The customer is a specialist maker of machine drives that sells through dealers. They need an AC servo motor with an absolute encoder, complete with belt plate and timing pulley, for horizontal belt axes on packaging machines. They expect 5,000 a year, at a works cost under €200 each. Longer, stronger ratings will follow on the same flange and should reuse most of the tooling.

**Ratings:** 450 W, 400 V class; 2.86 N m at 1,500 rpm, 8.92 N m peak, 3,000 rpm top. The belt pull is about 120 N rated. The shaft must take 490 N radially at the belt's centre and 98 N axially either way, with 20,000 hours of bearing life at 1,500 rpm. No holding brake.

**Fits:**
- Dealers also sell the bare motor: 90 mm square flange, 80 h7 pilot 5 high, four M6 on a 100 circle, and a 16 h6 shaft end, keyed, with its tip 40 from the flange face.
- The machine has four M8 bolts on 109 x 50. Its belt is HTD 5M, 25 wide, on 30 teeth.
- The belt is tensioned at the motor, with at least 2.5 mm of centre distance.
- The existing amplifier's plugs stay: a six-place single-row power plug held by four M3 screws on 21.4 x 32.6, and a ten-pin round encoder plug. The encoder gets 5 V and a 3.6 V back-up battery, and must give 20 bits a turn.

**Room, without plugs:** 155 mm behind the flange face, 60 in front, 140 wide, 120 high. Mass up to 4.1 kg.

**Surroundings:** up to 40 °C, no fan, washed down. IP67 with plugs fitted, the shaft opening excepted; insulation class F. A dealer's workshop must be able to change the shaft seal without opening the motor.

The maker machines, winds and assembles in-house. It buys from the usual foundries, forges, press shops, moulders, extruders, sheet-metal and plating firms, board houses and bearing dealers.

---

**What the belt does to the shaft**

Thirty teeth of 5 mm give a pitch radius of 23.9 mm. Rated torque therefore pulls 2.86/0.0239 = 120 N, and peak torque 8.92/0.0239 = 374 N. The shaft limit is 490 N, so the belt's standing tension may not exceed 245 N a strand. That goes in the fitting instructions.

I keep the belt close to the plate. The plate is 14 thick, the teeth start 18 from the flange face, and the belt's centre lies at 31. The front bearing's centre is 10 behind the face and the rear one's 93.4, so the front bearing carries 490 × 124.4/83.4 = 731 N. A 6004 (9.4 kN) gives (9,400/731)³ million turns, or 23,600 h at 1,500 rpm. Thrust, 98 N plus the spring's 50, is under 0.22 of that load and doesn't shorten it. A 6003 (6.0 kN) would last about 6,100 h, so the 6004 stays. The rear bearing sees 241 N, for which a 6201 (6.8 kN) gives over 200,000 h.

The C45 shaft is notched where it bends hard. At the step to 16 mm the stress is 490 × 21/402 = 26 MPa. At the 19 mm circlip groove it is 490 × 35/673 = 25 MPa. With a notch factor of three and the peak torque they reach 96 MPa, against a fatigue limit near 250. The key presses on the pulley with 8.92/0.008 = 1,115 N over about 15 × 2 mm, or 37 MPa, against some 240 MPa of yield in 6061.

The front bearing alone locates the shaft. Its inner ring sits between a shoulder and a DIN 471 circlip, and a screwed steel retainer clamps its outer ring. Thrust either way therefore ends in the front bracket. The rear bearing floats on a 50 N wave washer.

**Torque inside 155 mm**

A smaller motor with a 2:1 gear stage would have to turn at 6,000 rpm to give 3,000 at the pulley, and would add backlash and a wearing part. I drive the pulley directly.

With a 56 mm bore and a 50 mm stack, rated torque asks for a shear of 2.86/(2π × 0.028² × 0.05) = 11.6 kPa in the air gap, reasonable for neodymium magnets without a fan. A distributed winding would need roughly 25 mm of end turns at each end. Coils wound on single teeth stand only 9.8 mm out of the stack, and that keeps the motor within its length.

I take twelve teeth and ten poles. A one-piece stator would have to be wound through slot mouths 2.6 mm wide, with room left for the needle. Separate teeth are wound in the open, in layers, and then closed into a ring by tongue and groove. Each carries 81 turns of 0.53 wire, four coils in series a phase, about 3.7 ohm. At 1.9 A that is 3 × 1.9² × 3.7 × 1.35 = 54 W of copper loss when hot. I estimate 1.7 N m/A, which gives 1.7/3 × 314 × √3 = 308 V between lines at 3,000 rpm. The winding's inductive drop adds to that and must be worked out against 400 V.

Stator and rotor sheets are 0.5 mm electrical steel, stamped and interlocked in the die; at 1,200 tooth sheets a motor, nothing slower is affordable. This winding cogs every 6 degrees. I split the rotor into two like packs, keyed 1.5 degrees off their poles, and turn one over. The magnet rows then stand 3 degrees apart, half a cogging step, from one die. A 0.2 glass band holds the magnets and leaves a 0.6 mm gap to the stator.

**A housing that can grow**

One deep die-cast pot would need its own die for each motor length. With 1.5 degrees of draft on the core, the lathe would also cut 1.3 mm a side from the deep end of a 50 mm stator seat. I use a 6063 extruded frame between two A380 die-cast brackets. Longer ratings get a longer saw cut, and the bracket dies stay. This is the main choice that the cost aim makes.

The frame goes hot onto the stator, 0.15 mm tight. Aluminium outgrows steel by about 11.7 millionths a degree, so on 82 mm the grip lasts some 155 degrees above room temperature, to about 175 °C. That is 20 degrees over class F's 155 °C, but worth only 0.02 mm, so the tolerances must be set to keep the loosest fit gripping. The frame's spigots are turned afterwards, true to the stator bore, and centre both brackets.

O-rings seal the four housing joints and flat gaskets the two sockets. A 20 x 35 x 7 two-lip seal presses in from the front, so it can be changed with the pulley and key off. The plate's 60 mm opening leaves room for the tool.

**Keeping the encoder's gap**

A code disc on the shaft's tail would be cheapest. But even right behind the rear bearing it would sit some 95 mm from the locating bearing, and a 60-degree rise moves shaft against housing by 95 × 60 × 11.7 millionths = 0.07 mm. That is nearly half of the 0.15 mm reading gap, before bearing play. So the encoder has its own spindle in two 686 bearings on a die-cast base, driven by a moulded PPS Oldham disc that lets the shaft move endways.

The base has its own three screws, so the PBT cover comes off without disturbing it. It seats on its outer joint face only and stands 0.2 clear of the bracket's bosses. Its screws may therefore be drawn to just 0.3 N m and must be locked.

**Plate, take-up and pulley**

The bare flange has no take-up, and an idler would add a bearing and a bracket. A milled 6061 plate with 11 mm holes over the M8 bolts gives 3 mm. Two M5 screws in its upper edge push on the upper bolts' shanks and lift the plate against the belt; nuts lock them. A steel plate would weigh 0.67 kg against 0.23 and take the unit to about 4.1 kg, with nothing in hand.

The pulley is cut from bought toothed bar, which saves gear cutting. Its two stamped flanges are held by rolled lips. A cap and an M5 screw clamp it against the shaft's step.

**Leads and order of work**

Three leads run from the power socket in a loop round the rear bearing boss to a keyed plug on the connection board. The loop gives the slack to plug in before the bracket closes. A seven-core harness joins the round socket to the encoder board, and two posts in the cover grip it ahead of its solder joints.

The front bearing and its retainer go into the front bracket first, then the rotor, circlip and seal. The stator slides over the rotor, and the phases are plugged in. Then follow the rear bracket, coupling, encoder, cover, plate and pulley.

**Against the brief**

- Torque, power, speed and belt pull at 40 °C: to be tested. The estimated 1.7 N m/A gives 3.2 N m at 1.9 A, but just 9.4 at the 5.5 A peak; saturation and heating must be worked out first.
- Shaft loads and life: met by calculation, 23,600 h against 20,000.
- Flange, shaft end, machine bolts, belt and plugs: met, drawn to the sizes given.
- Take-up: met, 3 mm against 2.5.
- Room: met. 139 of 155 behind the flange face, 50.3 of 60 in front, 125 of 140 wide, and 104 of 120 high with the tension screws backed off.
- Mass: met, 3.7 kg of 4.1.
- IP67: to be tested. The shaft opening relies on its lip seal.
- Washing: not met yet; the blackened outer screws, lock nuts and end cap would rust and must be stainless.
- Class F: not met yet. Wire and frame grip are chosen for it, but the slot liners are PET, which is good for about 130 °C and not 155. They must be changed to a class F laminate before release. The temperature rise and the ageing of the PBT insulators need proof.
- 20 bits and battery back-up: to be tested on the built encoder, once its board's circuit, not yet in the model, is designed.
- Seal change from outside: met.
- Longer ratings: met in the layout; both bracket dies and both lamination dies carry over.
- Cost: not costed. It must be added up against €200 before release. The extruded frame, the shared rotor die and the toothed bar serve it.

Some weak spots stay open. The encoder's zero must be stored again whenever it is refitted. The two unused places of the power plug are kept for a brake, so there is no temperature sensor and the amplifier's overload trip guards the winding; its limit must be worked out for this motor. Only 2.5 mm of plate remains outside each clamp hole, so the bolts must hold by friction, and the fitting instructions must give their torque.

design.py (build123d, millimetres) builds the pieces and their assembly, and ends with product, the parts list, where each made piece names the folder of its shop programs. Its other words: bodies: what moves as one, the first standing still; joins: how the copies of a body hold; joints: a tree, each at 0 in the pose drawn; holds_by: the pair that keeps a setting, or hand, or load; flexible: thin and springy; cables: drawn only; order: each copy with the way it comes from, and how far; show: about six seconds of the product at work; set: formed after fitting; comes_out: pulls right out; part_of: the larger machine; yearly: how many are made in a year; spec: the ratings, loads, sizes and flows of such a product; drives: what moves each axis; tools: tool points with their payload; tolerances: datums, sizes and fits that matter, by piece. Part 1 of 3:

FILE: design.py
"""Housing, stator and rotor are drawn in the motor's frame: Z along the shaft, Z = 0 on the flange face
the sockets toward -X, the tension screws toward +Y. A name that ends in _Z is a station along the shaft."""

import math
from functools import cache

from build123d import *


# Flange: 80 h7 pilot and four M6 on a 100 circle
SQUARE, CORNER_D, FLANGE_T = 90, 120, 10
PILOT_D, PILOT_H = 80, 5
BOLT_CIRCLE, BOLT_HOLE, BOLT_D, BOLT_L = 100, 6.6, 6, 20

# Housing
FRAME_FRONT_Z, FRAME_REAR_Z, BASE_Z, COVER_Z, END_Z = -30, -73.5, -103, -112.5, -139
FRONT_BAND_Z, REAR_BAND_Z, BOSS_Z, RIM_Z = -13.5, -77.5, -97.5, -117
BARREL_D, NECK_D, CUP_D = 89, 82.6, 77
RIB_IN, RIB_OUT, RIB_R = 19, 27.6, 0.8
GROOVE_W, GROOVE_DEPTH, GROOVES_AT = 1.6, 1, (21.7, 24.9)
LUG_IN, LUG_TOP, LUG_R, LUG_TAPER = 11.9, 44, 1.4, 0.4
BODY_SCREW_CIRCLE, BODY_SCREW_ANGLE, BODY_SCREW_L = 95, 60, 35
COVER_SCREW_CIRCLE, COVER_SCREW_ANGLE, COVER_SCREW_L = 94, 30, 20
LIMITER_D, LIMITER_BORE, LIMITER_FIT = 4, 3.2, 0.08  # a steel sleeve springs into each lug of the cover and takes its screw's load
NOTCH_W, NOTCH_DEPTH, BAND_NOTCH_W = 9.8, 5, 3
EDGE_BREAK = 0.3  # on the frame's ends and round the socket pad
CHANNEL_FLOOR, CHANNEL_R, ROOT_R, EDGE_R = 44.2, 3, 1.2, 0.6  # from the axis, at the flange; the blends of the castings and the cover
DIMPLE_D, DIMPLE_AT, DIMPLE_Z = 2.5, 36, -106.7
PANEL_ANGLES, PANEL_Z, PANEL_DEPTH = (52, 94), -114, 0.3  # on the cover's rim, open to the rear so that it draws
M3_CLEAR, M4_CLEAR, M5_CLEAR = 3.4, 4.5, 5.5
FRAME_THREAD, LUG_THREAD, PAD_THREAD, POST_THREAD = 13, 7.5, 7.5, 6  # tapped depths
DRAFT, PIN_DRAFT, CORE_DRAFT, STOCK, LEAD_IN, REGISTER_LEAD_IN = 1, 1.5, 2, 0.5, 0.4, 0.3
SHUT_OFF_DRAFT = 3  # on walls that run out where the halves of a tool shut on each other
WALL, WEB_RIB, COVER_WALL, COVER_EDGE = 3.5, 2.5, 2.2, 1
CAST_R, FOOT_R, SCREW_CORE_DEPTH = 1.5, 0.6, 11
RIB_CORE_AT, RIB_CORE_D, RIB_CORE_DEPTH = (40.2, 23.3), 5.2, 17
LUG_CORE_AT, LUG_CORE_D, LUG_CORE_DEPTH = (39.4, 18), 4.5, (12, 7)  # in the bracket, in the encoder base
REGISTER_D, FRAME_SPIGOT_H = 85, 4  # a turned spigot at each end of the frame centres its bracket
STATOR_CORD, STATOR_GLAND_DEPTH = 1.2, 0.95  # O-ring 82 x 1.2 on the end of each
STOP_D, STOP_T, STOP_RELIEF, NOSE_H = 80.4, 2, 0.25, 0.5  # the lip that the stator stops on, and the nose that carries the rear O-ring
SPIGOT_D, SPIGOT_WALL, SPIGOT_PLAY, COVER_PLAY = 74, 3, 0.06, 0.3  # every spigot is f7, in H7 except in the cover, which is looser
REAR_SPIGOT_H, BASE_SPIGOT_H = 5, 2  # into the encoder base, into the cover
SPIGOT_CORD, SPIGOT_GLAND_D, SPIGOT_GLAND_DEPTH = 1.5, 78.2, 1.15  # O-ring 74 x 1.5
MOUNT_CIRCLE, MOUNT_BOSS_D, BASE_SCREW_ANGLES, BASE_SCREW_L = 60, 7.4, (90, 210, 330), 12  # the encoder base's own three screws, and its dowel
MOUNT_RELIEF = 0.2  # between the base's pads and the bracket's bosses, so that it seats on its joint face alone; its screws are locked at 0.3 N m each
BASE_DOWEL, BASE_DOWEL_ANGLE, BASE_DOWEL_SUNK = (3, 10), 30, 6  # ISO 2338 m6
DOWEL_FIT, DOWEL_SLOT = 0.01, (4, 3.02)  # a dowel is tight in its reamed hole; the base goes over it by a radial slot
REGISTER_DEPTH, MOUNT_H = FRAME_SPIGOT_H + STATOR_GLAND_DEPTH, REAR_SPIGOT_H + STOCK
MOUNT_Z, BASE_REGISTER_DEPTH = BASE_Z - MOUNT_H, MOUNT_H + MOUNT_RELIEF
FRAME_END_Z = FRAME_REAR_Z - FRAME_SPIGOT_H - NOSE_H

# Front bearing and seal
FRONT_BEARING, FRONT_BEARING_Z = (20, 42, 12, 27), -4  # 6004: bore, outside, width, over the inner ring
SEAT_PLAY = 0.01  # of both outer rings
SEAL_D, SEAL_W, SEAL_Z, SEAL_STOP_D = 35, 7, 4.7, 32  # fitted from the front over a sleeve, spring side out, with grease between its lips
SEAL_TRACK_D = 19.8  # plunge-ground under the bearing's bore, which passes over it
CIRCLIP_GROOVE_D, CIRCLIP_GROOVE_W, CIRCLIP_PLAY = 19, 1.3, 0.05  # DIN 471 20 x 1.2, which shuts the inner ring in against its shoulder
CIRCLIP_T, CIRCLIP_BACK, CIRCLIP_LUG, CIRCLIP_GAP, CIRCLIP_EYE = 1.2, 2.6, 4, 3.6, 2
FACE_FLOOR_Z, PILOT_WALL, SEAL_BOSS_D = 1, 4, 39
RETAINER_D, RETAINER_BORE, RETAINER_T = 55, 35, 3.42
RETAINER_GAP = 0.2  # to its bosses, so that the three screws clamp the outer ring, at 0.5 N m each
RETAINER_CIRCLE, RETAINER_BOSS_D, WEB_RIB_Z = 49, 7, -12
RETAINER_SCREW_L, RETAINER_THREAD = 10, 7.5  # driven from inside into blind holes, before the rotor goes in
RETAINER_Z = FRONT_BEARING_Z - FRONT_BEARING[2]
BEARING_BOSS_Z, SEAL_STOP_Z = RETAINER_Z + RETAINER_GAP, SEAL_Z - SEAL_W
SEAL_TRACK_Z = FRONT_BEARING_Z + CIRCLIP_T + CIRCLIP_PLAY
CIRCLIP_GROOVE_Z = SEAL_TRACK_Z - CIRCLIP_GROOVE_W

# Rear bearing
REAR_BEARING, REAR_FLOOR_Z, REAR_HOLE_D = (12, 32, 10, 18.4), -100, 24  # 6201
REAR_WAVE = (31.6, 26.4, 0.4, 1.6)  # outside, bore, thickness, height; 2.5 high when free, 50 N as fitted
REAR_BEARING_Z = REAR_FLOOR_Z + REAR_WAVE[3] + REAR_BEARING[2]

# Stator: 12 teeth, 81 turns of 0.53 wire with grade 2 enamel, laid in layers on each, 1.7 N m/A with the 10-pole rotor; class F throughout
TEETH, STATOR_D, STATOR_BORE = 12, 82, 56
STATOR_FIT = 0.15  # of the closed ring of segments in the frame, which goes on hot and still grips at 175 C
RING_GROWTH = 0.06  # the part of that fit that comes from the segments being stamped wider than their pitch
STACK, SHEET = 50, 0.5
LOCK_L, LOCK_W, LOCK_H, LOCK_FIT = 5, 2.6, 0.25, 0.02  # half-sheared tabs, which the die presses into the next sheet's pits: they locate, clock and hold it
TOOTH_W, YOKE_X, SHOE_X, SHOE_W, SHOE_SLOPE, SLOT_R = 7.2, 36.6, 29.6, 12, 25, 0.5
TONGUE_AT, TONGUE_R, TONGUE_PLAY, TOOTH_LOCKS = 39.4, 0.7, 0.02, [(32.8, 0, 0)]
PEG_X, PEG_HOLE, PEG_D, PEG_L = 37.3, 1.7, 1.5, 2.5
LINER_T, LINER_L = 0.2, 56  # stands 3 out of both ends of the stack, for creepage
LINER_LAP, LINER_PLAY = (31.8, 34.8), 0.02  # between these radii its two flaps overlap, folded over the wound coil
FOOT_H, SADDLE_H, SADDLE_R, CHEEK_H = 3.2, 4.5, 1.2, 10.8  # heights above the stack
INNER_CHEEK, OUTER_CHEEK, FOOT_CORE = (28.5, 29.8, 12.4), (36.2, 38.4, 16), (30, 35.6, 4.4)  # from, to, width
STAKE_D, STAKE_HOLE, STAKE_HEAD_D, STAKE_HEAD_H = 1.5, 1.8, 2.6, 0.6
COIL_IN, COIL_OUT, COIL_BUILD = 29.9, 36.1, (3.7, 5.3)
TAIL_D, TAIL_CIRCLE, TAIL_ANGLE = 0.53, 61.6, 7.5
RING_BOARD_D, RING_BOARD_BORE, BOARD_T = 78.4, 57, 1.6
TAIL_HOLE, PHASE_HOLE, PHASE_ROW_R, PHASE_PITCH = 0.8, 1, 34.8, 4.2
PHASE_HEADER, PHASE_FLOOR, PHASE_MOUTH_R, PHASE_ANGLE, PHASE_PLUG_OUT = (6, 14, 6.2), 1.4, 31.8, 225, 4  # its plug clears the coils' ends
LEAD_D, LEAD_BEND, LEAD_LANES, HAIRPIN_ANGLE = 1.2, 3.6, (24, 22.6, 21.2), 120
LAYERS = round(STACK / SHEET)
STACK_REAR_Z = FRAME_REAR_Z - FRAME_SPIGOT_H + STOP_T
STACK_MID_Z, STACK_FRONT_Z = STACK_REAR_Z + STACK / 2, STACK_REAR_Z + STACK
RING_BOARD_Z = STACK_REAR_Z - CHEEK_H

# Rotor: two like packs, keyed half the stagger off their poles; the second is turned over, which staggers the magnets by half a cogging pitch
POLES, ROWS, STAGGER = 10, 2, 3
CORE_D, CORE_FLAT, CORE_BORE, CORE_LOCK_R = 51.4, 24, 24, 22
TAB_H, TAB_PLAY, CORE_KEY_DEPTH = 1.2, 0.04, 1.5  # the key that each sheet carries, and its keyway
END_RING_D, END_RING_T = 41, 3.04  # they close the packs, and are drilled as each rotor needs to balance it
MAGNET_W, MAGNET_T, MAGNET_EDGE, BAND_T = 14, 3.2, 1.1, 0.2
CORE_Z = STACK_FRONT_Z + END_RING_T

# Shaft: 16 h6 end with a DIN 6885 key and an M5 thread
SHAFT_D, SHAFT_TIP_Z, SHAFT_STEP_Z, SHAFT_THREAD, SHAFT_SINK_D = 16, 40, 10, 12, 6
KEY_W, KEY_L, KEY_DEPTH, KEY_RISE, KEY_Z = 5, 20, 3, 2.3, 25
SHOULDER_D, COLLAR_D, COLLAR_Z, WAIST_D, WAIST_Z = 25, 30, -19, 17, -80
BEARING_FIT, CORE_FIT, PULLEY_PLAY = 0.01, 0.04, 0.01
FRONT_SEAT_LIMITS = (0.002, 0.011)  # k5, over the bearing's bore
TAIL_END_D, TAIL_Z, TONGUE_W, TONGUE_L = 10, -100, 3, 2.8

# Encoder
COUPLING_D, COUPLING_L, COUPLING_GAP = 11, 7, 0.3  # Oldham disc
COUPLING_FIT, COUPLING_BRIDGE, COUPLING_NECK = 0.06, 1, 2  # its jaws spring on thin bridges and grip each tongue with about 10 N
COUPLING_SLOT_ANGLE = 45  # of each slot from the gate, which lies on the free rim of a jaw
SMALL_BEARING, SMALL_BEARING_Z = (6, 13, 5, 8.2), -110.5  # a pair of 686
SMALL_WAVE = (12.6, 10, 0.2, 0.8)  # 1.2 high when free; it spreads the outer rings with 15 N while their glue sets
SPACER_D = 8  # between the inner rings; picked in steps of 0.05, it sets the read gap
BASE_WEB_Z, BASE_LIP_D, BASE_BOSS_D = -109, 11, 19
SPINDLE_HEAD_D, SPINDLE_COLLAR_D, SPINDLE_COLLAR_L = 9, 7.6, 0.5
SPINDLE_FIT, GLUE_PLAY = 0.005, 0.03
HUB_FLANGE_D, HUB_FLANGE_T, HUB_PILOT_H, HUB_SINK_D = 20, 1.5, 1.2, 6.6
DISC_D, DISC_BORE, DISC_T, TRACK_R, TRACK_ANGLE = 44, 12, 1, 18, -60  # chrome side toward the grating
DISC_PLAY = 0.2  # room to centre its tracks on the turning spindle, under a camera, before the glue is cured
TURN_MAGNET = (12, 8, 2.5)  # outside, bore, height
DETECTOR, GRATING, READ_GAP = (6, 5, 2.5), (4.2, 3.2, 0.5), 0.15  # the grating is bonded true to the board's dowel holes
LED_Z, LED_FLANGE, LED_CAN, LED_LEG = -110.5, (5.4, 0.5), (4.7, 2.7), 2  # TO-46; its emitting point lies in the lens's focus
LED_LEG_PITCH, LED_PAD_PITCH, LED_WIRE_D = 2.54, 2, 0.8
LENS_D, LENS_EDGE, LENS_BULGE, LENS_Z = 6, 1.5, 1, -119.8
LED_BOSS_D, BEAM_D, BEAM_Z, OPTIC_PLAY = 9, 5.5, -114, 0.1
WIRE_HOLE, SLEEVE_BORE, SLEEVE_L, SLEEVE_Z = 4, 3.2, 6, -108
BOARD_D, BOARD_BORE, BOARD_FLAT_X, BOARD_NOTCH_D = 64, 9, -19, 6.5  # notched over the base's screws
POST_R, POST_ANGLES, POST_D, POST_SCREW, POST_HOLE = 28, (0, 110, 250), 6, 2.5, 2.7
BOARD_DOWEL, BOARD_DOWEL_ANGLES, BOARD_DOWEL_SUNK, BOARD_DOWEL_HOLE = (2, 6), (55, 280), 3.6, 2.05  # ISO 2338 m6
HEADER, HEADER_Y, PLUG_OUT, PLUG_FIT, HEADER_WALL = (4.2, 12, 4.2), -10, 2, 0.04, 0.6  # depth, width, height
HARNESS_D, CLIP_X, CLIP, CLIP_GRIP = 2.4, -14, (4, 1.6, 4.2), 0.2  # a post's length, thickness and height
COUPLING_Z = TAIL_Z - COUPLING_GAP
SPINDLE_HEAD_Z = COUPLING_Z - COUPLING_L - COUPLING_GAP
SPACER_Z = SMALL_BEARING_Z - SMALL_BEARING[2]
HUB_Z = SPACER_Z - SMALL_WAVE[3] - SMALL_BEARING[2]
DISC_Z = HUB_Z - SPINDLE_COLLAR_L - HUB_FLANGE_T
HUB_END_Z = DISC_Z - HUB_PILOT_H - TURN_MAGNET[2]
BOARD_Z = DISC_Z - DISC_T - READ_GAP - GRATING[2] - DETECTOR[2]
LED_BOSS_Z = LENS_Z - LENS_EDGE

PAD_X, PAD_Z, PAD_L, PAD_W = -51.5, -88.5, 28, 38.6
PLUG_HOLES, SOCKET_SCREW_AT, SOCKET_SCREW_L = (21.4, 32.6), 7, 8
WINDOW, SOCKET_BOSS_D, PAD_STOCK, M3_CORE = (11, 25.4), 8, 0.8, 2.5
SOCKET_BASE, SOCKET_BASE_T, SOCKET_CORNER, SOCKET_WAIST, SOCKET_WAIST_Y = (20.6, 31), 1.8, 5, 0.8, 4
SHROUD, SHROUD_H, SHROUD_WALL = (6.4, 26), 7.2, 0.8
PIN_D, PIN_PITCH, PIN_TIP, PIN_TAIL, TAB_T = 1.6, 4.2, 6, 5, 0.5
PIN_COLLAR = 0.25  # holds each pin in its socket's resin
EARTH_BOSS_D = 4.8
SOCKET_BACK_L = 8  # the resin runs on 3 past the pins, round their leads, for creepage to the housing
GASKET_T, GASKET_SEAT, GASKET_NOTCH_D = 1, 0.8, 5.2
POWER_GASKET, POWER_GASKET_WINDOW = (17, 29.4), (3.8, 24.8)
EARTH_Y, PHASE_YS = 2.5 * PIN_PITCH, [-k * PIN_PITCH for k in (0.5, 1.5, 2.5)]

# Encoder socket: round, ten pins, as on the CM10 plug
TOWER_X, TOWER_Y, TOWER_W = -41.5, 16.7, 23
TOWER_BORE, TOWER_PILOT, TOWER_SCREW_L = 15, 2.4, 9.5
TOWER_RIB_X, TOWER_RIB = -30.4, (8, 5.8)
TOWER_PILOT_DEPTHS = (9, 12)  # the upper pair also cores out the tower's thick side
ROUND_FLANGE_T, ROUND_HOLES, ROUND_BARREL_D, ROUND_BARREL_H, ROUND_MOUTH_D = 1.3, 17.4, 16, 8.5, 13.2
ROUND_COLLAR_D, ROUND_COLLAR_H, ROUND_FLOOR, ROUND_PIN_D, ROUND_PIN_PITCH = 18.4, 3, 3, 0.9, 2.7
PIP_D, PIP_H, PIP_AT = 1.2, 0.4, (-10, -3.3)
ROUND_BACK_D, ROUND_BACK_L = 13.6, 5
ROUND_GASKET, ROUND_SEAT_D, ROUND_SEAT = (20, 14, 1), 20.6, 0.8  # outside, bore, thickness; its seat in the tower
TOWER_Z = END_Z + TOWER_W / 2

# Belt plate
PLATE_L, PLATE_T, PLATE_CORNER, PLATE_OPENING, PLATE_EDGE, BOLT_SINK_D = 125, 14, 5, 60, 0.3, 6.6
PLATE_RECESS, PLATE_PLAY = 11.5, 0.03
CLAMP_HOLE, CLAMP_PITCH = 11, (109, 50)
TENSION_D, TENSION_L, TENSION_PITCH, TENSION_STANDS, NUT_H = 5, 25, 0.8, 7.5, 4.7

# Pulley: HTD 5M, 30 teeth, for a belt 25 wide
PULLEY_TEETH, PULLEY_D, PULLEY_FACE, PULLEY_TEETH_Z, PULLEY_END_Z = 30, 46.6, 26, 18, 45.7
BELT_PITCH, PULLEY_GROOVE_W, PULLEY_GROOVE_DEPTH, PULLEY_TIP_R = 5, 3.1, 2.16, 0.45
PULLEY_HUB_D, PULLEY_SEAT_D, PULLEY_LIP_D = 38, 39, 40.6
GUIDE_D, GUIDE_T, GUIDE_FLAT_D, GUIDE_FLARE, GUIDE_PLAY = 51, 1.21, 45, 10, 0.1
CAP_D, CAP_T, CAP_SPIGOT_D, CAP_SPIGOT_L, CAP_SINK_D, CAP_SCREW_L = 20, 4.6, 15.8, 3, 11.2, 20
PULLEY_LIP_H = PULLEY_END_Z - PULLEY_TEETH_Z - PULLEY_FACE - GUIDE_T

UP = (Align.CENTER, Align.CENTER, Align.MIN)
DOWN = (Align.CENTER, Align.CENTER, Align.MAX)
MOTOR = Location(Plane((0, 0, SQUARE / 2), x_dir=(0, 1, 0), z_dir=(1, 0, 0)))
PAD = Plane((PAD_X, 0, PAD_Z), x_dir=(0, 0, 1), z_dir=(-1, 0, 0))
TOWER = Plane((TOWER_X, TOWER_Y, TOWER_Z), x_dir=(0, 0, 1), z_dir=(-1, 0, 0))
COUPLING_ENDS = (Rot(Z=COUPLING_SLOT_ANGLE), Rot(180, 0, COUPLING_SLOT_ANGLE))


def tan(degrees):
    return math.tan(math.radians(degrees))


def polar(radius, degrees):
    return radius * math.cos(math.radians(degrees)), radius * math.sin(math.radians(degrees))


def turned(point, degrees):
    (x, y), (cos, sin) = point, polar(1, degrees)
    return x * cos - y * sin, x * sin + y * cos


def ring_of(diameter, count, first=0):
    return [polar(diameter / 2, first + 360 * k / count) for k in range(count)]


def quartered(x, y):
    return [(x, y), (-y, x), (-x, -y), (y, -x)]


def corners(across, along):
    return [(a * across / 2, b * along / 2) for a, b in ((1, 1), (-1, 1), (-1, -1), (1, -1))]


BOLTS = ring_of(BOLT_CIRCLE, 4, 45)
BODY_SCREWS = ring_of(BODY_SCREW_CIRCLE, 4, BODY_SCREW_ANGLE)
COVER_SCREWS = ring_of(COVER_SCREW_CIRCLE, 4, COVER_SCREW_ANGLE)
RETAINER_SCREWS = ring_of(RETAINER_CIRCLE, 3, 90)
*BASE_SCREWS, BASE_DOWEL_AT = [polar(MOUNT_CIRCLE / 2, angle) for angle in (*BASE_SCREW_ANGLES, BASE_DOWEL_ANGLE)]
POSTS = [polar(POST_R, angle) for angle in POST_ANGLES]
BOARD_DOWELS = [polar(POST_R, angle) for angle in BOARD_DOWEL_ANGLES]
CORE_LOCKS = [(*polar(CORE_LOCK_R, angle), angle + 90) for k in range(1, 2 * POLES, 4) for angle in [STAGGER / 2 + 180 * k / POLES]]
DIMPLE_Y = RIB_OUT - LUG_TAPER - (BASE_Z + STOCK - DIMPLE_Z) * tan(DRAFT)
SOCKET_SCREWS = [(SOCKET_SCREW_AT, SOCKET_SCREW_AT), (-SOCKET_SCREW_AT, -SOCKET_SCREW_AT)]
PLUG_SCREWS = corners(*PLUG_HOLES)
TOWER_SCREWS = corners(ROUND_HOLES, ROUND_HOLES)
ROUND_PINS = [(row * ROUND_PIN_PITCH, (k - (count - 1) / 2) * ROUND_PIN_PITCH)[::-1] for row, count in ((1, 3), (0, 4), (-1, 3)) for k in range(count)]
TENSION_XS = (-CLAMP_PITCH[0] / 2, CLAMP_PITCH[0] / 2)
LIGHT_AT, LED_WIRES_AT = polar(TRACK_R, TRACK_ANGLE), polar(POST_R, TRACK_ANGLE)
TOOTH_ANGLES = [360 * k / TEETH for k in range(TEETH)]
PHASE_PADS = [turned((PHASE_ROW_R, k * PHASE_PITCH), PHASE_ANGLE) for k in (-1, 0, 1)]


# Sketches that several pieces share


def half_section(*points):
    """A profile of (radius, station) points, to be revolved about Z; a third number rounds that corner."""
    with BuildSketch(Plane.XZ) as profile:
        with BuildLine():
            Polyline(*[point[:2] for point in points], close=True)
        make_face()
        for r, z, radius in (point for point in points if len(point) == 3):
            fillet(profile.vertices().sort_by_distance((r, z, 0))[0], radius)
    return profile.sketch


def rearward(outline, z):
    """The outline's faces at station z, facing the encoder end."""
    return [-face.moved(Pos(0, 0, z)) for face in outline.faces()]


def round_outline(diameter, places=((0, 0),)):
    with BuildSketch() as outline:
        with Locations(*places):
            Circle(diameter / 2)
    return outline.sketch


def ribbed_outline():
    """The barrel with its eight ribs."""
    with BuildSketch() as outline:
        Circle(BARREL_D / 2)
        with PolarLocations(0, 4):
            with Locations(((RIB_IN + RIB_OUT) / 2, 0)):
                Rectangle(RIB_OUT - RIB_IN, SQUARE)
        fillet([v for v in outline.vertices() if min(abs(v.X), abs(v.Y)) > RIB_IN / 2], RIB_R)
    return outline.sketch


def cornered_outline(inset):
    """The barrel with its corners solid from rib to rib; inset is what a casting's draft has taken off."""
    side, middle = SQUARE / 2 - RIB_IN - 2 * inset, (SQUARE / 2 + RIB_IN) / 2
    with BuildSketch() as outline:
        Circle(BARREL_D / 2 - inset / 2)
        with Locations(*quartered(middle, middle)):
            Rectangle(side, side)
        fillet([v for v in outline.vertices() if min(abs(v.X), abs(v.Y)) > RIB_IN / 2], RIB_R)
    return outline.sketch


def band_outline():
    """The square with a channel in each corner, and a notch beside the upper and the lower body screw."""
    with BuildSketch() as outline:
        with PolarLocations(0, 2, 0, 180):
            Rectangle(SQUARE, 2 * RIB_OUT)
        with Locations(*quartered(RIB_IN - BAND_NOTCH_W / 2, SQUARE / 2)[::2]):
            Rectangle(BAND_NOTCH_W, RIB_IN, mode=Mode.SUBTRACT)
        Circle(BARREL_D / 2)
        fillet(outline.vertices(), RIB_R)
    return outline.sketch


def lugged_outline(neck_d, top=LUG_TOP, narrower=LUG_TAPER, radius=LUG_R):
    """The neck with the four lugs of the cover screws."""
    with BuildSketch() as outline:
        Circle(neck_d / 2)
        with PolarLocations(0, 4):
            with Locations((top / 2, (LUG_IN + RIB_OUT) / 2)):
                Rectangle(top, RIB_OUT - LUG_IN - 2 * narrower)
        fillet([v for v in outline.vertices() if min(abs(v.X), abs(v.Y)) > LUG_IN / 2], radius)
    return outline.sketch


def bossed_outline(z):
    """The bosses of the rear body screws at station z, with the blends at their roots, on a circle just inside the bracket's cone."""
    inset = 0.05 + (REAR_BAND_Z - z) * tan(DRAFT)
    cone_d = BARREL_D - (BARREL_D - NECK_D) * (REAR_BAND_Z - z) / (REAR_BAND_Z - BASE_Z + STOCK)
    with BuildSketch() as outline:
        Circle(cone_d / 2 - 0.12)
        with PolarLocations(0, 4):
            with Locations(((RIB_IN + RIB_OUT) / 2, 0)):
                Rectangle(RIB_OUT - RIB_IN - 2 * inset, SQUARE / 2 - inset, align=(Align.CENTER, Align.MIN))
        fillet([v for v in outline.vertices() if min(abs(v.X), abs(v.Y)) > RIB_IN / 2], ROOT_R)
    return outline.sketch


def gland_section(z, way, bore, depth, gland_d, gland_depth):
    """A register with an O-ring step at its mouth, cut from the face at z."""
    r, lead = bore / 2, REGISTER_LEAD_IN
    steps = [(0, -2 * STOCK), (gland_d / 2, -2 * STOCK), (gland_d / 2, gland_depth), (r + lead, gland_depth), (r, gland_depth + lead), (r, depth), (0, depth)]
    return half_section(*[(radius, z + way * deep) for radius, deep in steps])


def register_profile(z, way):
    """A bracket's register for the frame's spigot, from the joint face at z to the floor that the O-ring seals on."""
    r = REGISTER_D / 2
    return [(r + REGISTER_LEAD_IN, z), (r, z + way * REGISTER_LEAD_IN), (r, z + way * REGISTER_DEPTH)]


def register_section(z, way):
    return half_section((0, z), *register_profile(z, way), (0, z + way * REGISTER_DEPTH))


def cored_register(z, way):
    """The same as cast, up to the wall of the room behind it."""
    r, floor = REGISTER_D / 2 - STOCK, z + way * (REGISTER_DEPTH - STOCK)
    return [(0, z - way * STOCK), (r + 0.15, z - way * STOCK), (r - 0.15, floor, FOOT_R), (STATOR_D / 2 - STOCK, floor)]


def spigot_cut_section(z, height):
    """What the lathe takes off round a rear spigot that stands on the face at z."""
    r, end, past = (SPIGOT_D - SPIGOT_PLAY) / 2, z - height, z - height - 2 * STOCK
    inner = SPIGOT_D / 2 - SPIGOT_WALL - 2 * STOCK
    return half_section((CORNER_D / 2, z), (r, z), (r, end + LEAD_IN), (r - LEAD_IN, end), (inner, end), (inner, past), (CORNER_D / 2, past))


def cored_holes(diameter, places, z, depth):
    """Tapered die pins that enter at station z, toward the encoder or, with a negative depth, toward the pulley."""
    with BuildPart() as pins:
        extrude(rearward(round_outline(diameter, places), z), depth, taper=PIN_DRAFT)
    return pins.part


def spigot_cast_section(z, height):
    outer, inner, end = SPIGOT_D / 2 + STOCK, SPIGOT_D / 2 - SPIGOT_WALL, z - height
    return half_section((inner - 1.2, z + STOCK), (outer + 1.2, z + STOCK), (outer + 1.2, z), (outer + 0.3, z, FOOT_R), (outer, end), (inner, end), (inner - 0.3, z, FOOT_R), (inner - 1.2, z))


# Housing


def flange_cores():
    """The notches that sink the front body screws, and a hollow in each rib that has no screw."""
    x, y = BODY_SCREWS[0]
    with BuildSketch() as notches:
        with PolarLocations(0, 4):
            with Locations((x, y + NOTCH_W / 2)):
                SlotCenterToCenter(NOTCH_W, NOTCH_W, rotation=90)
    with BuildPart() as cores:
        extrude(rearward(notches.sketch, STOCK), NOTCH_DEPTH + STOCK, taper=SHUT_OFF_DRAFT)
        add(cored_holes(M4_CLEAR - STOCK, BODY_SCREWS, -NOTCH_DEPTH, SCREW_CORE_DEPTH))
        add(cored_holes(RIB_CORE_D, quartered(*RIB_CORE_AT), STOCK, RIB_CORE_DEPTH))
    return cores.part


def bolt_channels():
    """The way for a flange bolt along each corner, blended into the flange."""
    side = RIB_OUT - (STOCK + FLANGE_T) * tan(DRAFT)
    root = CHANNEL_FLOOR * math.sqrt(2) - side
    with BuildSketch(Plane.XY.offset(-FLANGE_T)) as outline:
        Polygon((side, root), (root, side), (CORNER_D, side), (side, CORNER_D), align=None)
        fillet(outline.vertices(), CHANNEL_R)
    with BuildPart() as channel:
        extrude(-outline.sketch.face(), -FRAME_FRONT_Z, taper=-DRAFT)
        fillet(channel.edges().group_by(Axis.Z)[-1], ROOT_R)
    with BuildPart() as channels:
        with PolarLocations(0, 4):
            add(channel.part)
    return channels.part


@cache
def front_casting():
    """The front bracket as it leaves the die, which parts at the flange face."""
    top, rear, floor = PILOT_H + STOCK, FRAME_FRONT_Z - STOCK, FACE_FLOOR_Z - WALL
    lean, bore_r = tan(CORE_DRAFT), FRONT_BEARING[1] / 2
    with BuildSketch() as flange:
        Rectangle(SQUARE, SQUARE)
        Circle(CORNER_D / 2, mode=Mode.INTERSECT)
        fillet(flange.vertices(), 2)
    with BuildPart() as casting:
        extrude(rearward(flange.sketch, STOCK), STOCK - FRONT_BAND_Z, taper=DRAFT)
        extrude(rearward(cornered_outline((STOCK - FRONT_BAND_Z) * tan(DRAFT)), FRONT_BAND_Z), FRONT_BAND_Z - rear, taper=DRAFT)
        add(bolt_channels(), mode=Mode.SUBTRACT)
        fillet([e for e in casting.edges().filter_by(GeomType.LINE) if abs(e.center().Z + FLANGE_T) < 0.01 and max(abs(e.center().X), abs(e.center().Y)) > SQUARE / 2 - 0.5], EDGE_R)
        pilot_r, seal_r = PILOT_D / 2 + STOCK, SEAL_BOSS_D / 2
        revolve(half_section((0, 0), (pilot_r + 1.2, 0), (pilot_r + 1.2, STOCK), (pilot_r + 0.2, STOCK, FOOT_R), (pilot_r, top), (pilot_r - STOCK - PILOT_WALL, top),
                             (pilot_r - 2 * STOCK - PILOT_WALL, FACE_FLOOR_Z, CAST_R), (seal_r + STOCK, FACE_FLOOR_Z, FOOT_R), (seal_r, top), (0, top)), Axis.Z)
        # The room for the front coil ends, round the bearing boss
        wall_r, boss_r, boss_end = STATOR_D / 2 - STOCK, bore_r + WALL - STOCK, BEARING_BOSS_Z - STOCK
        room = half_section(*cored_register(FRAME_FRONT_Z, 1), (wall_r - (floor - rear) * tan(PIN_DRAFT), floor, CAST_R), (boss_r + (floor - boss_end) * lean, floor, CAST_R),
                            (boss_r, boss_end), (0, boss_end))
        revolve(room, Axis.Z, mode=Mode.SUBTRACT)
        extrude(rearward(round_outline(RETAINER_BOSS_D + 1, RETAINER_SCREWS), floor + 1), floor + 1 - boss_end, taper=CORE_DRAFT)
        with BuildSketch(mode=Mode.PRIVATE) as ribs:
            with PolarLocations((bore_r + 1 + wall_r + 1) / 2, 6, 0):
                Rectangle(wall_r - bore_r, WEB_RIB + 0.6)
        extrude(rearward(ribs.sketch, floor + 1), floor + 1 - WEB_RIB_Z, taper=CORE_DRAFT)
        # Cored bearing and seal seats
        step, stop = FRONT_BEARING_Z - STOCK, SEAL_STOP_Z + STOCK
        revolve(half_section((0, boss_end), (bore_r - 0.3, boss_end), (bore_r - 0.7, step, FOOT_R), (SEAL_STOP_D / 2 - 0.7, step), (SEAL_STOP_D / 2 - STOCK, stop),
                             (SEAL_D / 2 - 0.7, stop, FOOT_R / 2), (SEAL_D / 2 - 0.3, top), (0, top)), Axis.Z, mode=Mode.SUBTRACT)
        add(flange_cores(), mode=Mode.SUBTRACT)
        add(cored_holes(M4_CLEAR - STOCK, BODY_SCREWS, rear, -SCREW_CORE_DEPTH), mode=Mode.SUBTRACT)
        add(cored_holes(BOLT_HOLE - STOCK, BOLTS, -FLANGE_T, -FLANGE_T - STOCK), mode=Mode.SUBTRACT)
    return casting.part


def make_front_bracket():
    far, r = CORNER_D, PILOT_D / 2
    bore_r, seal_r, stop_r, boss = (FRONT_BEARING[1] + SEAT_PLAY) / 2, SEAL_D / 2, SEAL_STOP_D / 2, BEARING_BOSS_Z
    with BuildPart() as bracket:
        add(front_casting())
        # Turned: flange face, pilot, joint face, register, bearing and seal seats
        revolve(half_section((far, 0), (r, 0), (r, PILOT_H - LEAD_IN), (r - LEAD_IN, PILOT_H), (0, PILOT_H), (0, 2 * PILOT_H), (far, 2 * PILOT_H)), Axis.Z, mode=Mode.SUBTRACT)
        split(bisect_by=Plane.XY.offset(FRAME_FRONT_Z), keep=Keep.TOP)
        revolve(register_section(FRAME_FRONT_Z, 1), Axis.Z, mode=Mode.SUBTRACT)
        revolve(half_section((0, boss - 1), (RETAINER_D / 2 + 2, boss - 1), (RETAINER_D / 2 + 2, boss), (bore_r + LEAD_IN, boss), (bore_r, boss + LEAD_IN),
                             (bore_r, FRONT_BEARING_Z), (stop_r, FRONT_BEARING_Z), (stop_r, SEAL_STOP_Z), (seal_r, SEAL_STOP_Z), (seal_r, PILOT_H - 1),
                             (seal_r + LEAD_IN, PILOT_H), (0, PILOT_H)), Axis.Z, mode=Mode.SUBTRACT)
        with Locations(*BODY_SCREWS):
            Hole(M4_CLEAR / 2)
        with Locations(*BOLTS):
            Hole(BOLT_HOLE / 2)
        with Locations(*[(x, y, boss) for x, y in RETAINER_SCREWS]):
            Cylinder(1.5, RETAINER_THREAD, align=UP, mode=Mode.SUBTRACT)
    return bracket.part


def rib_grooves():
    with BuildSketch() as grooves:
        with PolarLocations(0, 4):
            with Locations(*[(side * at, SQUARE / 2) for at in GROOVES_AT for side in (1, -1)]):
                RectangleRounded(GROOVE_W, 2 * GROOVE_DEPTH, 0.4)
    return grooves.sketch


def frame_spigot(z, way):
    """From its end to the frame's face at z, as (radius, station) points."""
    r, end = (REGISTER_D - SPIGOT_PLAY) / 2, z + way * FRAME_SPIGOT_H
    return [(r - REGISTER_LEAD_IN, end), (r, end - way * REGISTER_LEAD_IN), (r, z)]


def frame_bore():
    """The stator's seat, the relief in its corner and its stop, from the front."""
    r, front = (STATOR_D + RING_GROWTH - STATOR_FIT) / 2, FRAME_FRONT_Z + FRAME_SPIGOT_H
    return [(r + REGISTER_LEAD_IN, front), (r, front - REGISTER_LEAD_IN), (r, STACK_REAR_Z + 1.5), (r + STOP_RELIEF, STACK_REAR_Z + 0.7), (r + STOP_RELIEF, STACK_REAR_Z),
            (STOP_D / 2, STACK_REAR_Z), (STOP_D / 2, FRAME_END_Z)]


def make_frame():
    front, nose = (0, FRAME_FRONT_Z + FRAME_SPIGOT_H), [(STATOR_D / 2, FRAME_END_Z + NOSE_H), (STATOR_D / 2, FRAME_END_Z)]
    with BuildPart() as frame:
        extrude(rearward(ribbed_outline(), FRAME_FRONT_Z), FRAME_FRONT_Z - FRAME_REAR_Z)
        chamfer(frame.faces().filter_by(Plane.XY).edges(), EDGE_BREAK)
        extrude(rearward(rib_grooves(), FRAME_FRONT_Z), FRAME_FRONT_Z - FRAME_REAR_Z, mode=Mode.SUBTRACT)
        revolve(half_section(front, *frame_spigot(FRAME_FRONT_Z, 1), *frame_spigot(FRAME_REAR_Z, -1)[::-1], *nose, (0, FRAME_END_Z)), Axis.Z)
        revolve(half_section(front, *frame_bore(), (0, FRAME_END_Z)), Axis.Z, mode=Mode.SUBTRACT)
        for z, align in ((FRAME_FRONT_Z, DOWN), (FRAME_REAR_Z, UP)):
            with Locations(*[(x, y, z) for x, y in BODY_SCREWS]):
                Cylinder(2, FRAME_THREAD, align=align, mode=Mode.SUBTRACT)
    return frame.part


def rear_room_section():
    """The room for the rear coil ends and the connection board, round the bearing boss."""
    boss_r = REAR_BEARING[1] / 2 + WALL - STOCK
    return half_section(*cored_register(FRAME_REAR_Z, -1), (RING_BOARD_D / 2 + 0.7, RING_BOARD_Z - BOARD_T), (NECK_D / 2 - WALL + 0.4, REAR_FLOOR_Z, CAST_R),
                        (boss_r + 0.5, REAR_FLOOR_Z, CAST_R), (boss_r, REAR_BEARING_Z + STOCK), (0, REAR_BEARING_Z + STOCK))


def pad_cores():
    """The way for the phase leads under the power socket, and leads for the pad's threads."""
    face = PAD.offset(PAD_STOCK)
    with BuildSketch(face) as window:
        Rectangle(*WINDOW)
        with Locations(*SOCKET_SCREWS):
            Circle(SOCKET_BOSS_D / 2, mode=Mode.SUBTRACT)
        fillet(window.vertices(), 1)
    with BuildPart() as cores:
        extrude(-window.sketch.face(), -PAD_X - SPIGOT_D / 2 + 3, taper=CORE_DRAFT)
        with Locations(face):
            with Locations(*SOCKET_SCREWS, *PLUG_SCREWS):
                Cone(M3_CORE / 2 - PAD_THREAD * tan(PIN_DRAFT), M3_CORE / 2, PAD_THREAD, align=DOWN)
    return cores.part


def joint_face_cores():
    """Hollows in the lugs, and leads for the body screws' holes."""
    front = FRAME_REAR_Z + STOCK
    return cored_holes(RIB_CORE_D, quartered(*RIB_CORE_AT), front, RIB_CORE_DEPTH) + cored_holes(M4_CLEAR - STOCK, BODY_SCREWS, front, SCREW_CORE_DEPTH)


@cache
def rear_casting():
    """The rear bracket as it leaves the die, which parts at the front of the socket pad."""
    front, rear, pad_front = FRAME_REAR_Z + STOCK, BASE_Z - STOCK, PAD_Z + PAD_L / 2
    bore_r = REAR_BEARING[1] / 2
    with BuildPart() as casting:
        extrude(rearward(band_outline(), front), front - REAR_BAND_Z)
        # A cone with long lugs for the cover screws, and shorter bosses for the body screws
        loft([Pos(0, 0, REAR_BAND_Z) * lugged_outline(BARREL_D - 0.1, SQUARE / 2 - 0.05, 0.05, RIB_R), Pos(0, 0, rear) * lugged_outline(NECK_D)], ruled=True)
        loft([Pos(0, 0, z) * bossed_outline(z) for z in (REAR_BAND_Z, BOSS_Z)], ruled=True)
        with BuildSketch(mode=Mode.PRIVATE) as pad:
            with Locations((PAD_X - PAD_STOCK, 0)):
                Rectangle(-PAD_X - RIB_OUT, PAD_W + 2 * STOCK, align=(Align.MIN, Align.CENTER))
        extrude(rearward(pad.sketch, pad_front), PAD_L, taper=DRAFT)
        revolve(spigot_cast_section(rear, MOUNT_H), Axis.Z)
        # Bosses for the encoder base's screws and dowel
        with BuildSketch(mode=Mode.PRIVATE) as mounts:
            for angle in (*BASE_SCREW_ANGLES, BASE_DOWEL_ANGLE):
                with Locations(Rot(Z=angle) * Pos(MOUNT_CIRCLE / 2, 0)):
                    Circle((MOUNT_BOSS_D + 1) / 2)
                    Rectangle((SPIGOT_D - SPIGOT_WALL - MOUNT_CIRCLE) / 2, MOUNT_BOSS_D + 1, align=(Align.MIN, Align.CENTER))
        extrude(rearward(mounts.sketch, rear), MOUNT_H, taper=CORE_DRAFT)
        revolve(rear_room_section(), Axis.Z, mode=Mode.SUBTRACT)
        add(pad_cores(), mode=Mode.SUBTRACT)
        add(joint_face_cores(), mode=Mode.SUBTRACT)
        add(cored_holes(M4_CLEAR - STOCK, BODY_SCREWS, BOSS_Z, -SCREW_CORE_DEPTH), mode=Mode.SUBTRACT)
        add(cored_holes(LUG_CORE_D, quartered(*LUG_CORE_AT), rear, -LUG_CORE_DEPTH[0]), mode=Mode.SUBTRACT)
        # Cored bearing seat
        floor = REAR_FLOOR_Z + STOCK
        revolve(half_section((0, REAR_BEARING_Z + STOCK), (bore_r - 0.3, REAR_BEARING_Z + STOCK), (bore_r - 0.7, floor, FOOT_R), (REAR_HOLE_D / 2 - 0.3, floor),
                             (REAR_HOLE_D / 2 - 0.7, rear), (0, rear)), Axis.Z, mode=Mode.SUBTRACT)
    return casting.part


def make_rear_bracket():
    bore_r, mouth = (REAR_BEARING[1] + SEAT_PLAY) / 2, REAR_BEARING_Z + STOCK
    with BuildPart() as bracket:
        add(rear_casting())
        # Turned: joint face, register, bearing seat and the encoder's spigot
        split(bisect_by=Plane.XY.offset(FRAME_REAR_Z), keep=Keep.BOTTOM)
        revolve(register_section(FRAME_REAR_Z, -1), Axis.Z, mode=Mode.SUBTRACT)
        revolve(half_section((0, mouth), (bore_r + LEAD_IN, mouth), (bore_r, mouth - LEAD_IN), (bore_r, REAR_FLOOR_Z), (REAR_HOLE_D / 2, REAR_FLOOR_Z), (REAR_HOLE_D / 2, BASE_Z - 1), (0, BASE_Z - 1)),
                Axis.Z, mode=Mode.SUBTRACT)
        split(bisect_by=Plane.XY.offset(MOUNT_Z), keep=Keep.TOP)
        revolve(spigot_cut_section(BASE_Z, REAR_SPIGOT_H), Axis.Z, mode=Mode.SUBTRACT)
        # Milled: the socket's face, with the threads for the socket and its plug
        split(bisect_by=PAD, keep=Keep.BOTTOM)
        chamfer(bracket.faces().sort_by(Axis.X)[0].outer_wire().edges(), EDGE_BREAK)
        with Locations(PAD):
            with Locations(*PLUG_SCREWS):
                CounterSinkHole(1.5, 1.8, PAD_THREAD, 90)
            with Locations(*SOCKET_SCREWS):
                Hole(1.5, PAD_THREAD)
        with Locations(*BODY_SCREWS):
            Hole(M4_CLEAR / 2, depth=-END_Z)
        with Locations(*[(x, y, BASE_Z) for x, y in COVER_SCREWS]):
            Cylinder(1.5, LUG_THREAD, align=UP, mode=Mode.SUBTRACT)
        with Locations(*[(x, y, MOUNT_Z) for x, y in BASE_SCREWS]):
            Cylinder(1.5, REAR_FLOOR_Z - MOUNT_Z, align=UP, mode=Mode.SUBTRACT)
        with Locations((*BASE_DOWEL_AT, MOUNT_Z)):
            Cylinder(BASE_DOWEL[0] / 2, REAR_FLOOR_Z - MOUNT_Z, align=UP, mode=Mode.SUBTRACT)
    return bracket.part


def base_cores():
    """Hollows in the lugs, and the cover screws' holes before they are drilled."""
    front = BASE_Z + STOCK
    return cored_holes(LUG_CORE_D, quartered(*LUG_CORE_AT), front, LUG_CORE_DEPTH[1]) + cored_holes(M3_CLEAR - STOCK, COVER_SCREWS, front, LUG_CORE_DEPTH[1])

@cache
def base_casting():
    """The encoder base as it leaves the die, which parts at its front face."""
    front, rear, wall_r = BASE_Z + STOCK, COVER_Z - STOCK, SPIGOT_D / 2 - STOCK
    bore_r = SMALL_BEARING[1] / 2
    with BuildPart() as casting:
        extrude(rearward(lugged_outline(NECK_D), front), front - rear, taper=DRAFT)
        revolve(spigot_cast_section(rear, BASE_SPIGOT_H), Axis.Z)
        # Bearing boss, lamp boss and the board's posts
        extrude(rearward(round_outline(BASE_BOSS_D), rear), rear - HUB_Z, taper=CORE_DRAFT)
        extrude(rearward(round_outline(LED_BOSS_D + 0.5, [LIGHT_AT]), rear), rear - LED_BOSS_Z, taper=CORE_DRAFT)
        extrude(rearward(round_outline(POST_D + 1, [*POSTS, *BOARD_DOWELS]), rear), rear - BOARD_Z + STOCK, taper=CORE_DRAFT)
        # The coupling's room and the cored bearing seat
        revolve(half_section((0, front), (wall_r + 0.2, front), (wall_r - 0.3, BASE_WEB_Z, CAST_R), (BASE_LIP_D / 2 - 0.7, BASE_WEB_Z), (BASE_LIP_D / 2 - STOCK, SMALL_BEARING_Z - STOCK),
                             (bore_r - 0.7, SMALL_BEARING_Z - STOCK), (bore_r - 0.3, HUB_Z), (0, HUB_Z)), Axis.Z, mode=Mode.SUBTRACT)
        # Pads that stand just clear of the rear bracket's bosses
        extrude(rearward(round_outline(MOUNT_BOSS_D, [*BASE_SCREWS, BASE_DOWEL_AT]), BASE_WEB_Z), BASE_WEB_Z - MOUNT_Z - STOCK, taper=5 * CORE_DRAFT)
        add(base_cores(), mode=Mode.SUBTRACT)
        add(cored_holes(LED_CAN[0] - STOCK, [LIGHT_AT], LED_BOSS_Z, LED_BOSS_Z - COVER_Z), mode=Mode.SUBTRACT)
    return casting.part


def make_encoder_base():
    bore_r = (SMALL_BEARING[1] + GLUE_PLAY) / 2
    with BuildPart() as base:
        add(base_casting())
        # Turned: both joint faces, register, spigot and bearing seat
        split(bisect_by=Plane.XY.offset(BASE_Z), keep=Keep.BOTTOM)
        split(bisect_by=Plane.XY.offset(BOARD_Z), keep=Keep.TOP)
        revolve(gland_section(BASE_Z, -1, SPIGOT_D, BASE_REGISTER_DEPTH, SPIGOT_GLAND_D, SPIGOT_GLAND_DEPTH), Axis.Z, mode=Mode.SUBTRACT)
        revolve(spigot_cut_section(COVER_Z, BASE_SPIGOT_H), Axis.Z, mode=Mode.SUBTRACT)
        revolve(half_section((0, BASE_WEB_Z), (BASE_LIP_D / 2, BASE_WEB_Z), (BASE_LIP_D / 2, SMALL_BEARING_Z), (bore_r, SMALL_BEARING_Z), (bore_r, HUB_Z + LEAD_IN), (bore_r + LEAD_IN, HUB_Z), (0, HUB_Z)),
                Axis.Z, mode=Mode.SUBTRACT)
        with Locations(*COVER_SCREWS, *BASE_SCREWS):
            Hole(M3_CLEAR / 2, depth=-END_Z)
        with BuildSketch(Plane.XY.offset(MOUNT_Z)):
            with Locations(BASE_DOWEL_AT):
                SlotOverall(*DOWEL_SLOT, rotation=BASE_DOWEL_ANGLE)
        extrude(amount=COVER_Z - STOCK - MOUNT_Z, mode=Mode.SUBTRACT)
        with Locations(LED_WIRES_AT):
            Hole(WIRE_HOLE / 2, depth=-END_Z)
        # The lamp's seat from the front, the beam's way and the lens's seat from behind
        with Locations((*LIGHT_AT, BASE_WEB_Z)):
            CounterBoreHole((LED_CAN[0] + OPTIC_PLAY) / 2, BEAM_D / 2, BASE_WEB_Z - LED_Z + LED_FLANGE[1], BASE_WEB_Z - LED_BOSS_Z)
        with Locations(Plane((*LIGHT_AT, LED_BOSS_Z), z_dir=(0, 0, -1))):
            CounterBoreHole(BEAM_D / 2, (LENS_D + OPTIC_PLAY) / 2, LENS_EDGE, BEAM_Z - LED_BOSS_Z)
        with Locations(*[(x, y, BOARD_Z) for x, y in POSTS]):
            Cylinder(POST_SCREW / 2, POST_THREAD, align=UP, mode=Mode.SUBTRACT)
        with Locations(*[(x, y, BOARD_Z) for x, y in BOARD_DOWELS]):
            Cylinder(BOARD_DOWEL[0] / 2, BOARD_DOWEL_SUNK + 1, align=UP, mode=Mode.SUBTRACT)
        # A drill point in the side of each lug
        with Locations(*[Plane((*turned((DIMPLE_AT, DIMPLE_Y), a), DIMPLE_Z), z_dir=(*polar(1, a + 90), 0)) for a in range(0, 360, 90)]):
            Cone(0, DIMPLE_D, DIMPLE_D / tan(59), mode=Mode.SUBTRACT)
    return base.part


def cover_room():
    """The cover's inside, with its register and O-ring step."""
    r, gland_r, step, seat = (SPIGOT_D + COVER_PLAY) / 2, SPIGOT_GLAND_D / 2, COVER_Z - SPIGOT_GLAND_DEPTH, COVER_Z - BASE_SPIGOT_H - STOCK
    inner, floor = CUP_D / 2 - COVER_WALL, END_Z + COVER_WALL
    with BuildPart() as room:
        revolve(half_section((0, COVER_Z), (gland_r, COVER_Z), (gland_r, step), (r + REGISTER_LEAD_IN, step), (r, step - REGISTER_LEAD_IN), (r, seat), (inner, seat),
                             (inner - (seat - floor) * tan(DRAFT), floor), (0, floor)), Axis.Z)
        fillet(room.edges().group_by(Axis.Z)[0], COVER_WALL / 2)
        # A rib behind the two lower screws of the socket
        with BuildSketch(Plane.XY.offset(floor)):
            with Locations((TOWER_RIB_X, TOWER_Y - ROUND_HOLES / 2)):
                Rectangle(*TOWER_RIB, align=(Align.MAX, Align.CENTER))
        extrude(amount=TOWER_W - COVER_WALL, taper=DRAFT, mode=Mode.SUBTRACT)
        # Two posts that grip the harness before its solder joints
        with BuildSketch(Plane.XY.offset(floor)):
            with Locations(*[(CLIP_X, TOWER_Y + side * (HARNESS_D - CLIP_GRIP + CLIP[1]) / 2) for side in (1, -1)]):
                RectangleRounded(*CLIP[:2], 0.5)
        extrude(amount=CLIP[2], taper=DRAFT / 2, mode=Mode.SUBTRACT)
    return room.part


def tower_holes():
    """The socket's bore, its gasket's seat and the pilot holes of its screws, formed by one slide."""
    with BuildPart() as pins:
        with Locations(TOWER):
            Cone(TOWER_BORE / 2 - 0.3, TOWER_BORE / 2, 17, align=DOWN)
            Cylinder(ROUND_SEAT_D / 2, ROUND_SEAT, align=DOWN)
            for x, y in TOWER_SCREWS:
                with Locations((x, y)):
                    Cone(TOWER_PILOT / 2 - 0.1, TOWER_PILOT / 2, TOWER_PILOT_DEPTHS[y > 0], align=DOWN)
    return pins.part


@cache
def make_encoder_cover():
    inset, tower_front = (BASE_Z - COVER_Z) * tan(DRAFT), END_Z + TOWER_W
    with BuildPart() as cover:
        extrude(rearward(round_outline(CUP_D), RIM_Z), RIM_Z - END_Z, taper=DRAFT)
        fillet(cover.edges().group_by(Axis.Z)[0], COVER_EDGE)
        extrude(rearward(lugged_outline(NECK_D - 2 * inset, LUG_TOP - inset, LUG_TAPER + inset), COVER_Z), COVER_Z - RIM_Z, taper=DRAFT)
        fillet(cover.faces().filter_by(Plane.XY).sort_by(Axis.Z)[1].edges(), EDGE_R)
        # A sunk panel on the rim
        floor = NECK_D / 2 - (BASE_Z - PANEL_Z) * tan(DRAFT) - PANEL_DEPTH
        panel = half_section((floor, PANEL_Z), (NECK_D / 2, PANEL_Z), (NECK_D / 2, RIM_Z), (floor - (PANEL_Z - RIM_Z) * tan(DRAFT), RIM_Z))
        revolve(panel.rotate(Axis.Z, PANEL_ANGLES[0]), Axis.Z, PANEL_ANGLES[1] - PANEL_ANGLES[0], mode=Mode.SUBTRACT)
        # The tower that carries the encoder socket
        with BuildPart():
            for z, width in ((END_Z, TOWER_W), (tower_front, TOWER_W + 0.8)):
                with BuildSketch(Plane.XY.offset(z)):
                    with Locations((TOWER_X, TOWER_Y)):
                        Rectangle(-TOWER_X - RIB_IN, width, align=(Align.MIN, Align.CENTER))
            tower = loft(ruled=True)
            fillet(tower.edges().filter_by(Axis.X).group_by(Axis.Z)[0], COVER_EDGE)
        add(cover_room(), mode=Mode.SUBTRACT)
        add(tower_holes(), mode=Mode.SUBTRACT)
        with Locations(*[(x, y, RIM_Z) for x, y in COVER_SCREWS]):
            Cylinder(LIMITER_D / 2, COVER_Z - RIM_Z, align=UP, mode=Mode.SUBTRACT)
    return cover.part


def make_bearing_retainer():
    with BuildPart() as retainer:
        Cylinder(RETAINER_D / 2, RETAINER_T, align=UP)
        Hole(RETAINER_BORE / 2)
        with Locations(*RETAINER_SCREWS):
            Hole(M3_CLEAR / 2)
    return retainer.part


# Stator: each piece is drawn for the tooth that points along X


def lamination_outline():
    half, flank = 180 / TEETH, TOOTH_W / 2
    shoe_end = SHOE_X - (SHOE_W / 2 - flank) * tan(SHOE_SLOPE)
    wider = math.pi * RING_GROWTH / (2 * TEETH) / math.cos(math.radians(half))
    side = [*((x, x * tan(half) + wider) for x in (STATOR_D / 2 + 2, YOKE_X)), (YOKE_X, flank), (SHOE_X, flank), (shoe_end, SHOE_W / 2), (STATOR_BORE / 2 - 2, SHOE_W / 2)]
    with BuildSketch() as outline:
        Polygon(*side, *[(x, -y) for x, y in reversed(side)], align=None)
        fillet([v for v in outline.vertices() if abs(abs(v.Y) - flank) < 0.01], SLOT_R)
        Circle(STATOR_D / 2, mode=Mode.INTERSECT)
        Circle(STATOR_BORE / 2, mode=Mode.SUBTRACT)
        with Locations(polar(TONGUE_AT, half)):
            Circle(TONGUE_R)
        with Locations(polar(TONGUE_AT, -half)):
            Circle(TONGUE_R + TONGUE_PLAY, mode=Mode.SUBTRACT)
    return outline.sketch


def interlocked(outline, places):
    """A sheet with a tab above and a pit below at each (x, y, angle). The last sheet of a pack is pierced there instead; all are drawn alike"""
    with BuildPart() as sheet:
        extrude(outline, SHEET)
        with Locations(*[Location((x, y), angle) for x, y, angle in places]):
            Box(LOCK_L, LOCK_W, LOCK_H, align=UP, mode=Mode.SUBTRACT)
            with Locations((0, 0, SHEET)):
                Box(LOCK_L + LOCK_FIT, LOCK_W + LOCK_FIT, LOCK_H, align=UP)
    return sheet.part


def make_stator_lamination():
    with BuildPart() as lamination:
        add(interlocked(lamination_outline(), TOOTH_LOCKS))
        with Locations((PEG_X, 0)):
            Hole(PEG_HOLE / 2)
    return lamination.part


def liner_path():
    """The corners of the liner's outer face: outer flap, yoke, tooth, shoe and across the slot's mouth, inner flap."""
    half, flank = 180 / TEETH, TOOTH_W / 2
    outer, inner = LINER_PLAY, LINER_T + 2 * LINER_PLAY  # off the middle of the slot
    cos, sin = polar(1, half)
    shoe_leg = (SHOE_X * sin - flank * cos - inner) / math.cos(math.radians(SHOE_SLOPE - half))
    run, rise = polar(shoe_leg, SHOE_SLOPE)
    return [turned((LINER_LAP[0], -outer), half), (YOKE_X, (YOKE_X * sin - outer) / cos), (YOKE_X, flank), (SHOE_X, flank), (SHOE_X - rise, flank + run), turned((LINER_LAP[1], -inner), half)]


def make_slot_liner():
    with BuildPart() as liner:
        with BuildSketch():
            with BuildLine():
                FilletPolyline(*liner_path(), radius=SLOT_R)
                offset(amount=LINER_T, side=Side.LEFT)
            make_face()
        extrude(amount=LINER_L / 2, both=True)
    return liner.part


@cache
def make_front_insulator():
    with BuildPart() as insulator:
        # The foot stands between the ends of the two liners
        with Locations((INNER_CHEEK[0], 0)):
            Box(OUTER_CHEEK[1] - INNER_CHEEK[0], TOOTH_W, FOOT_H, align=(Align.MIN, Align.CENTER, Align.MIN))
        with BuildSketch(Plane.YZ.offset(INNER_CHEEK[1] - 0.5)) as saddle:
            with Locations((0, FOOT_H)):
                Rectangle(TOOTH_W + 2 * LINER_T, SADDLE_H - FOOT_H, align=(Align.CENTER, Align.MIN))
            fillet(saddle.vertices().group_by(Axis.Y)[-1], SADDLE_R)
        extrude(amount=OUTER_CHEEK[0] - INNER_CHEEK[1] + 1)
        with BuildSketch(Plane.XY.offset(FOOT_H)):
            for start, end, width in (INNER_CHEEK, OUTER_CHEEK):
                with Locations(((start + end) / 2, 0)):
                    RectangleRounded(end - start, width, 0.5)
        extrude(amount=CHEEK_H - FOOT_H, taper=DRAFT)
        with BuildSketch():
            with Locations(((FOOT_CORE[0] + FOOT_CORE[1]) / 2, 0)):
                RectangleRounded(FOOT_CORE[1] - FOOT_CORE[0], FOOT_CORE[2], 0.8)
        extrude(amount=FOOT_H - 0.2, taper=CORE_DRAFT, mode=Mode.SUBTRACT)
        with Locations((PEG_X, 0)):
            Cone(PEG_D / 2 - 0.05, PEG_D / 2, PEG_L, align=DOWN)
    return insulator.part


def make_rear_insulator():
    with BuildPart() as insulator:
        add(make_front_insulator())
        # The pin, with its head as melted over the connection board
        with Locations((PEG_X, 0, CHEEK_H)):
            Cylinder(STAKE_D / 2, BOARD_T, align=UP)
            with Locations((0, 0, BOARD_T)):
                Cylinder(STAKE_HEAD_D / 2, STAKE_HEAD_H, align=UP)
    return insulator.part


def make_coil():
    # Every other coil is wound the opposite way round; the turns are drawn as one body
    width, length = TOOTH_W + 2 * LINER_T, STACK + 2 * SADDLE_H
    with BuildPart() as coil:
        for x, build in zip((COIL_IN, COIL_OUT), COIL_BUILD):
            with BuildSketch(Plane.YZ.offset(x)):
                RectangleRounded(width + 2 * build, length + 2 * build, SADDLE_R + build)
        loft(ruled=True)
        with BuildSketch(Plane.YZ.offset(COIL_IN)):
            RectangleRounded(width, length, SADDLE_R)
        extrude(amount=COIL_OUT - COIL_IN, mode=Mode.SUBTRACT)
        # The two wire ends, which pass through the connection board
        with Locations(*[(*polar(TAIL_CIRCLE / 2, side * TAIL_ANGLE), -length / 2 - 1) for side in (1, -1)]):
            Cylinder(TAIL_D / 2, CHEEK_H - SADDLE_H + BOARD_T, align=DOWN)
    return coil.part


def flipped(points):
    """Places on a board whose parts face the encoder end."""
    return [(x, -y) for x, y in points]


def make_connection_board():
    with BuildPart() as board:
        Cylinder(RING_BOARD_D / 2, BOARD_T, align=UP)
        Hole(RING_BOARD_BORE / 2)
        with PolarLocations(PEG_X, TEETH):
            Hole(STAKE_HOLE / 2)
        with PolarLocations(TAIL_CIRCLE / 2, 2 * TEETH, TAIL_ANGLE):
            Hole(TAIL_HOLE / 2)
        with Locations(*flipped(PHASE_PADS)):
            Hole(PHASE_HOLE / 2)
    return board.part
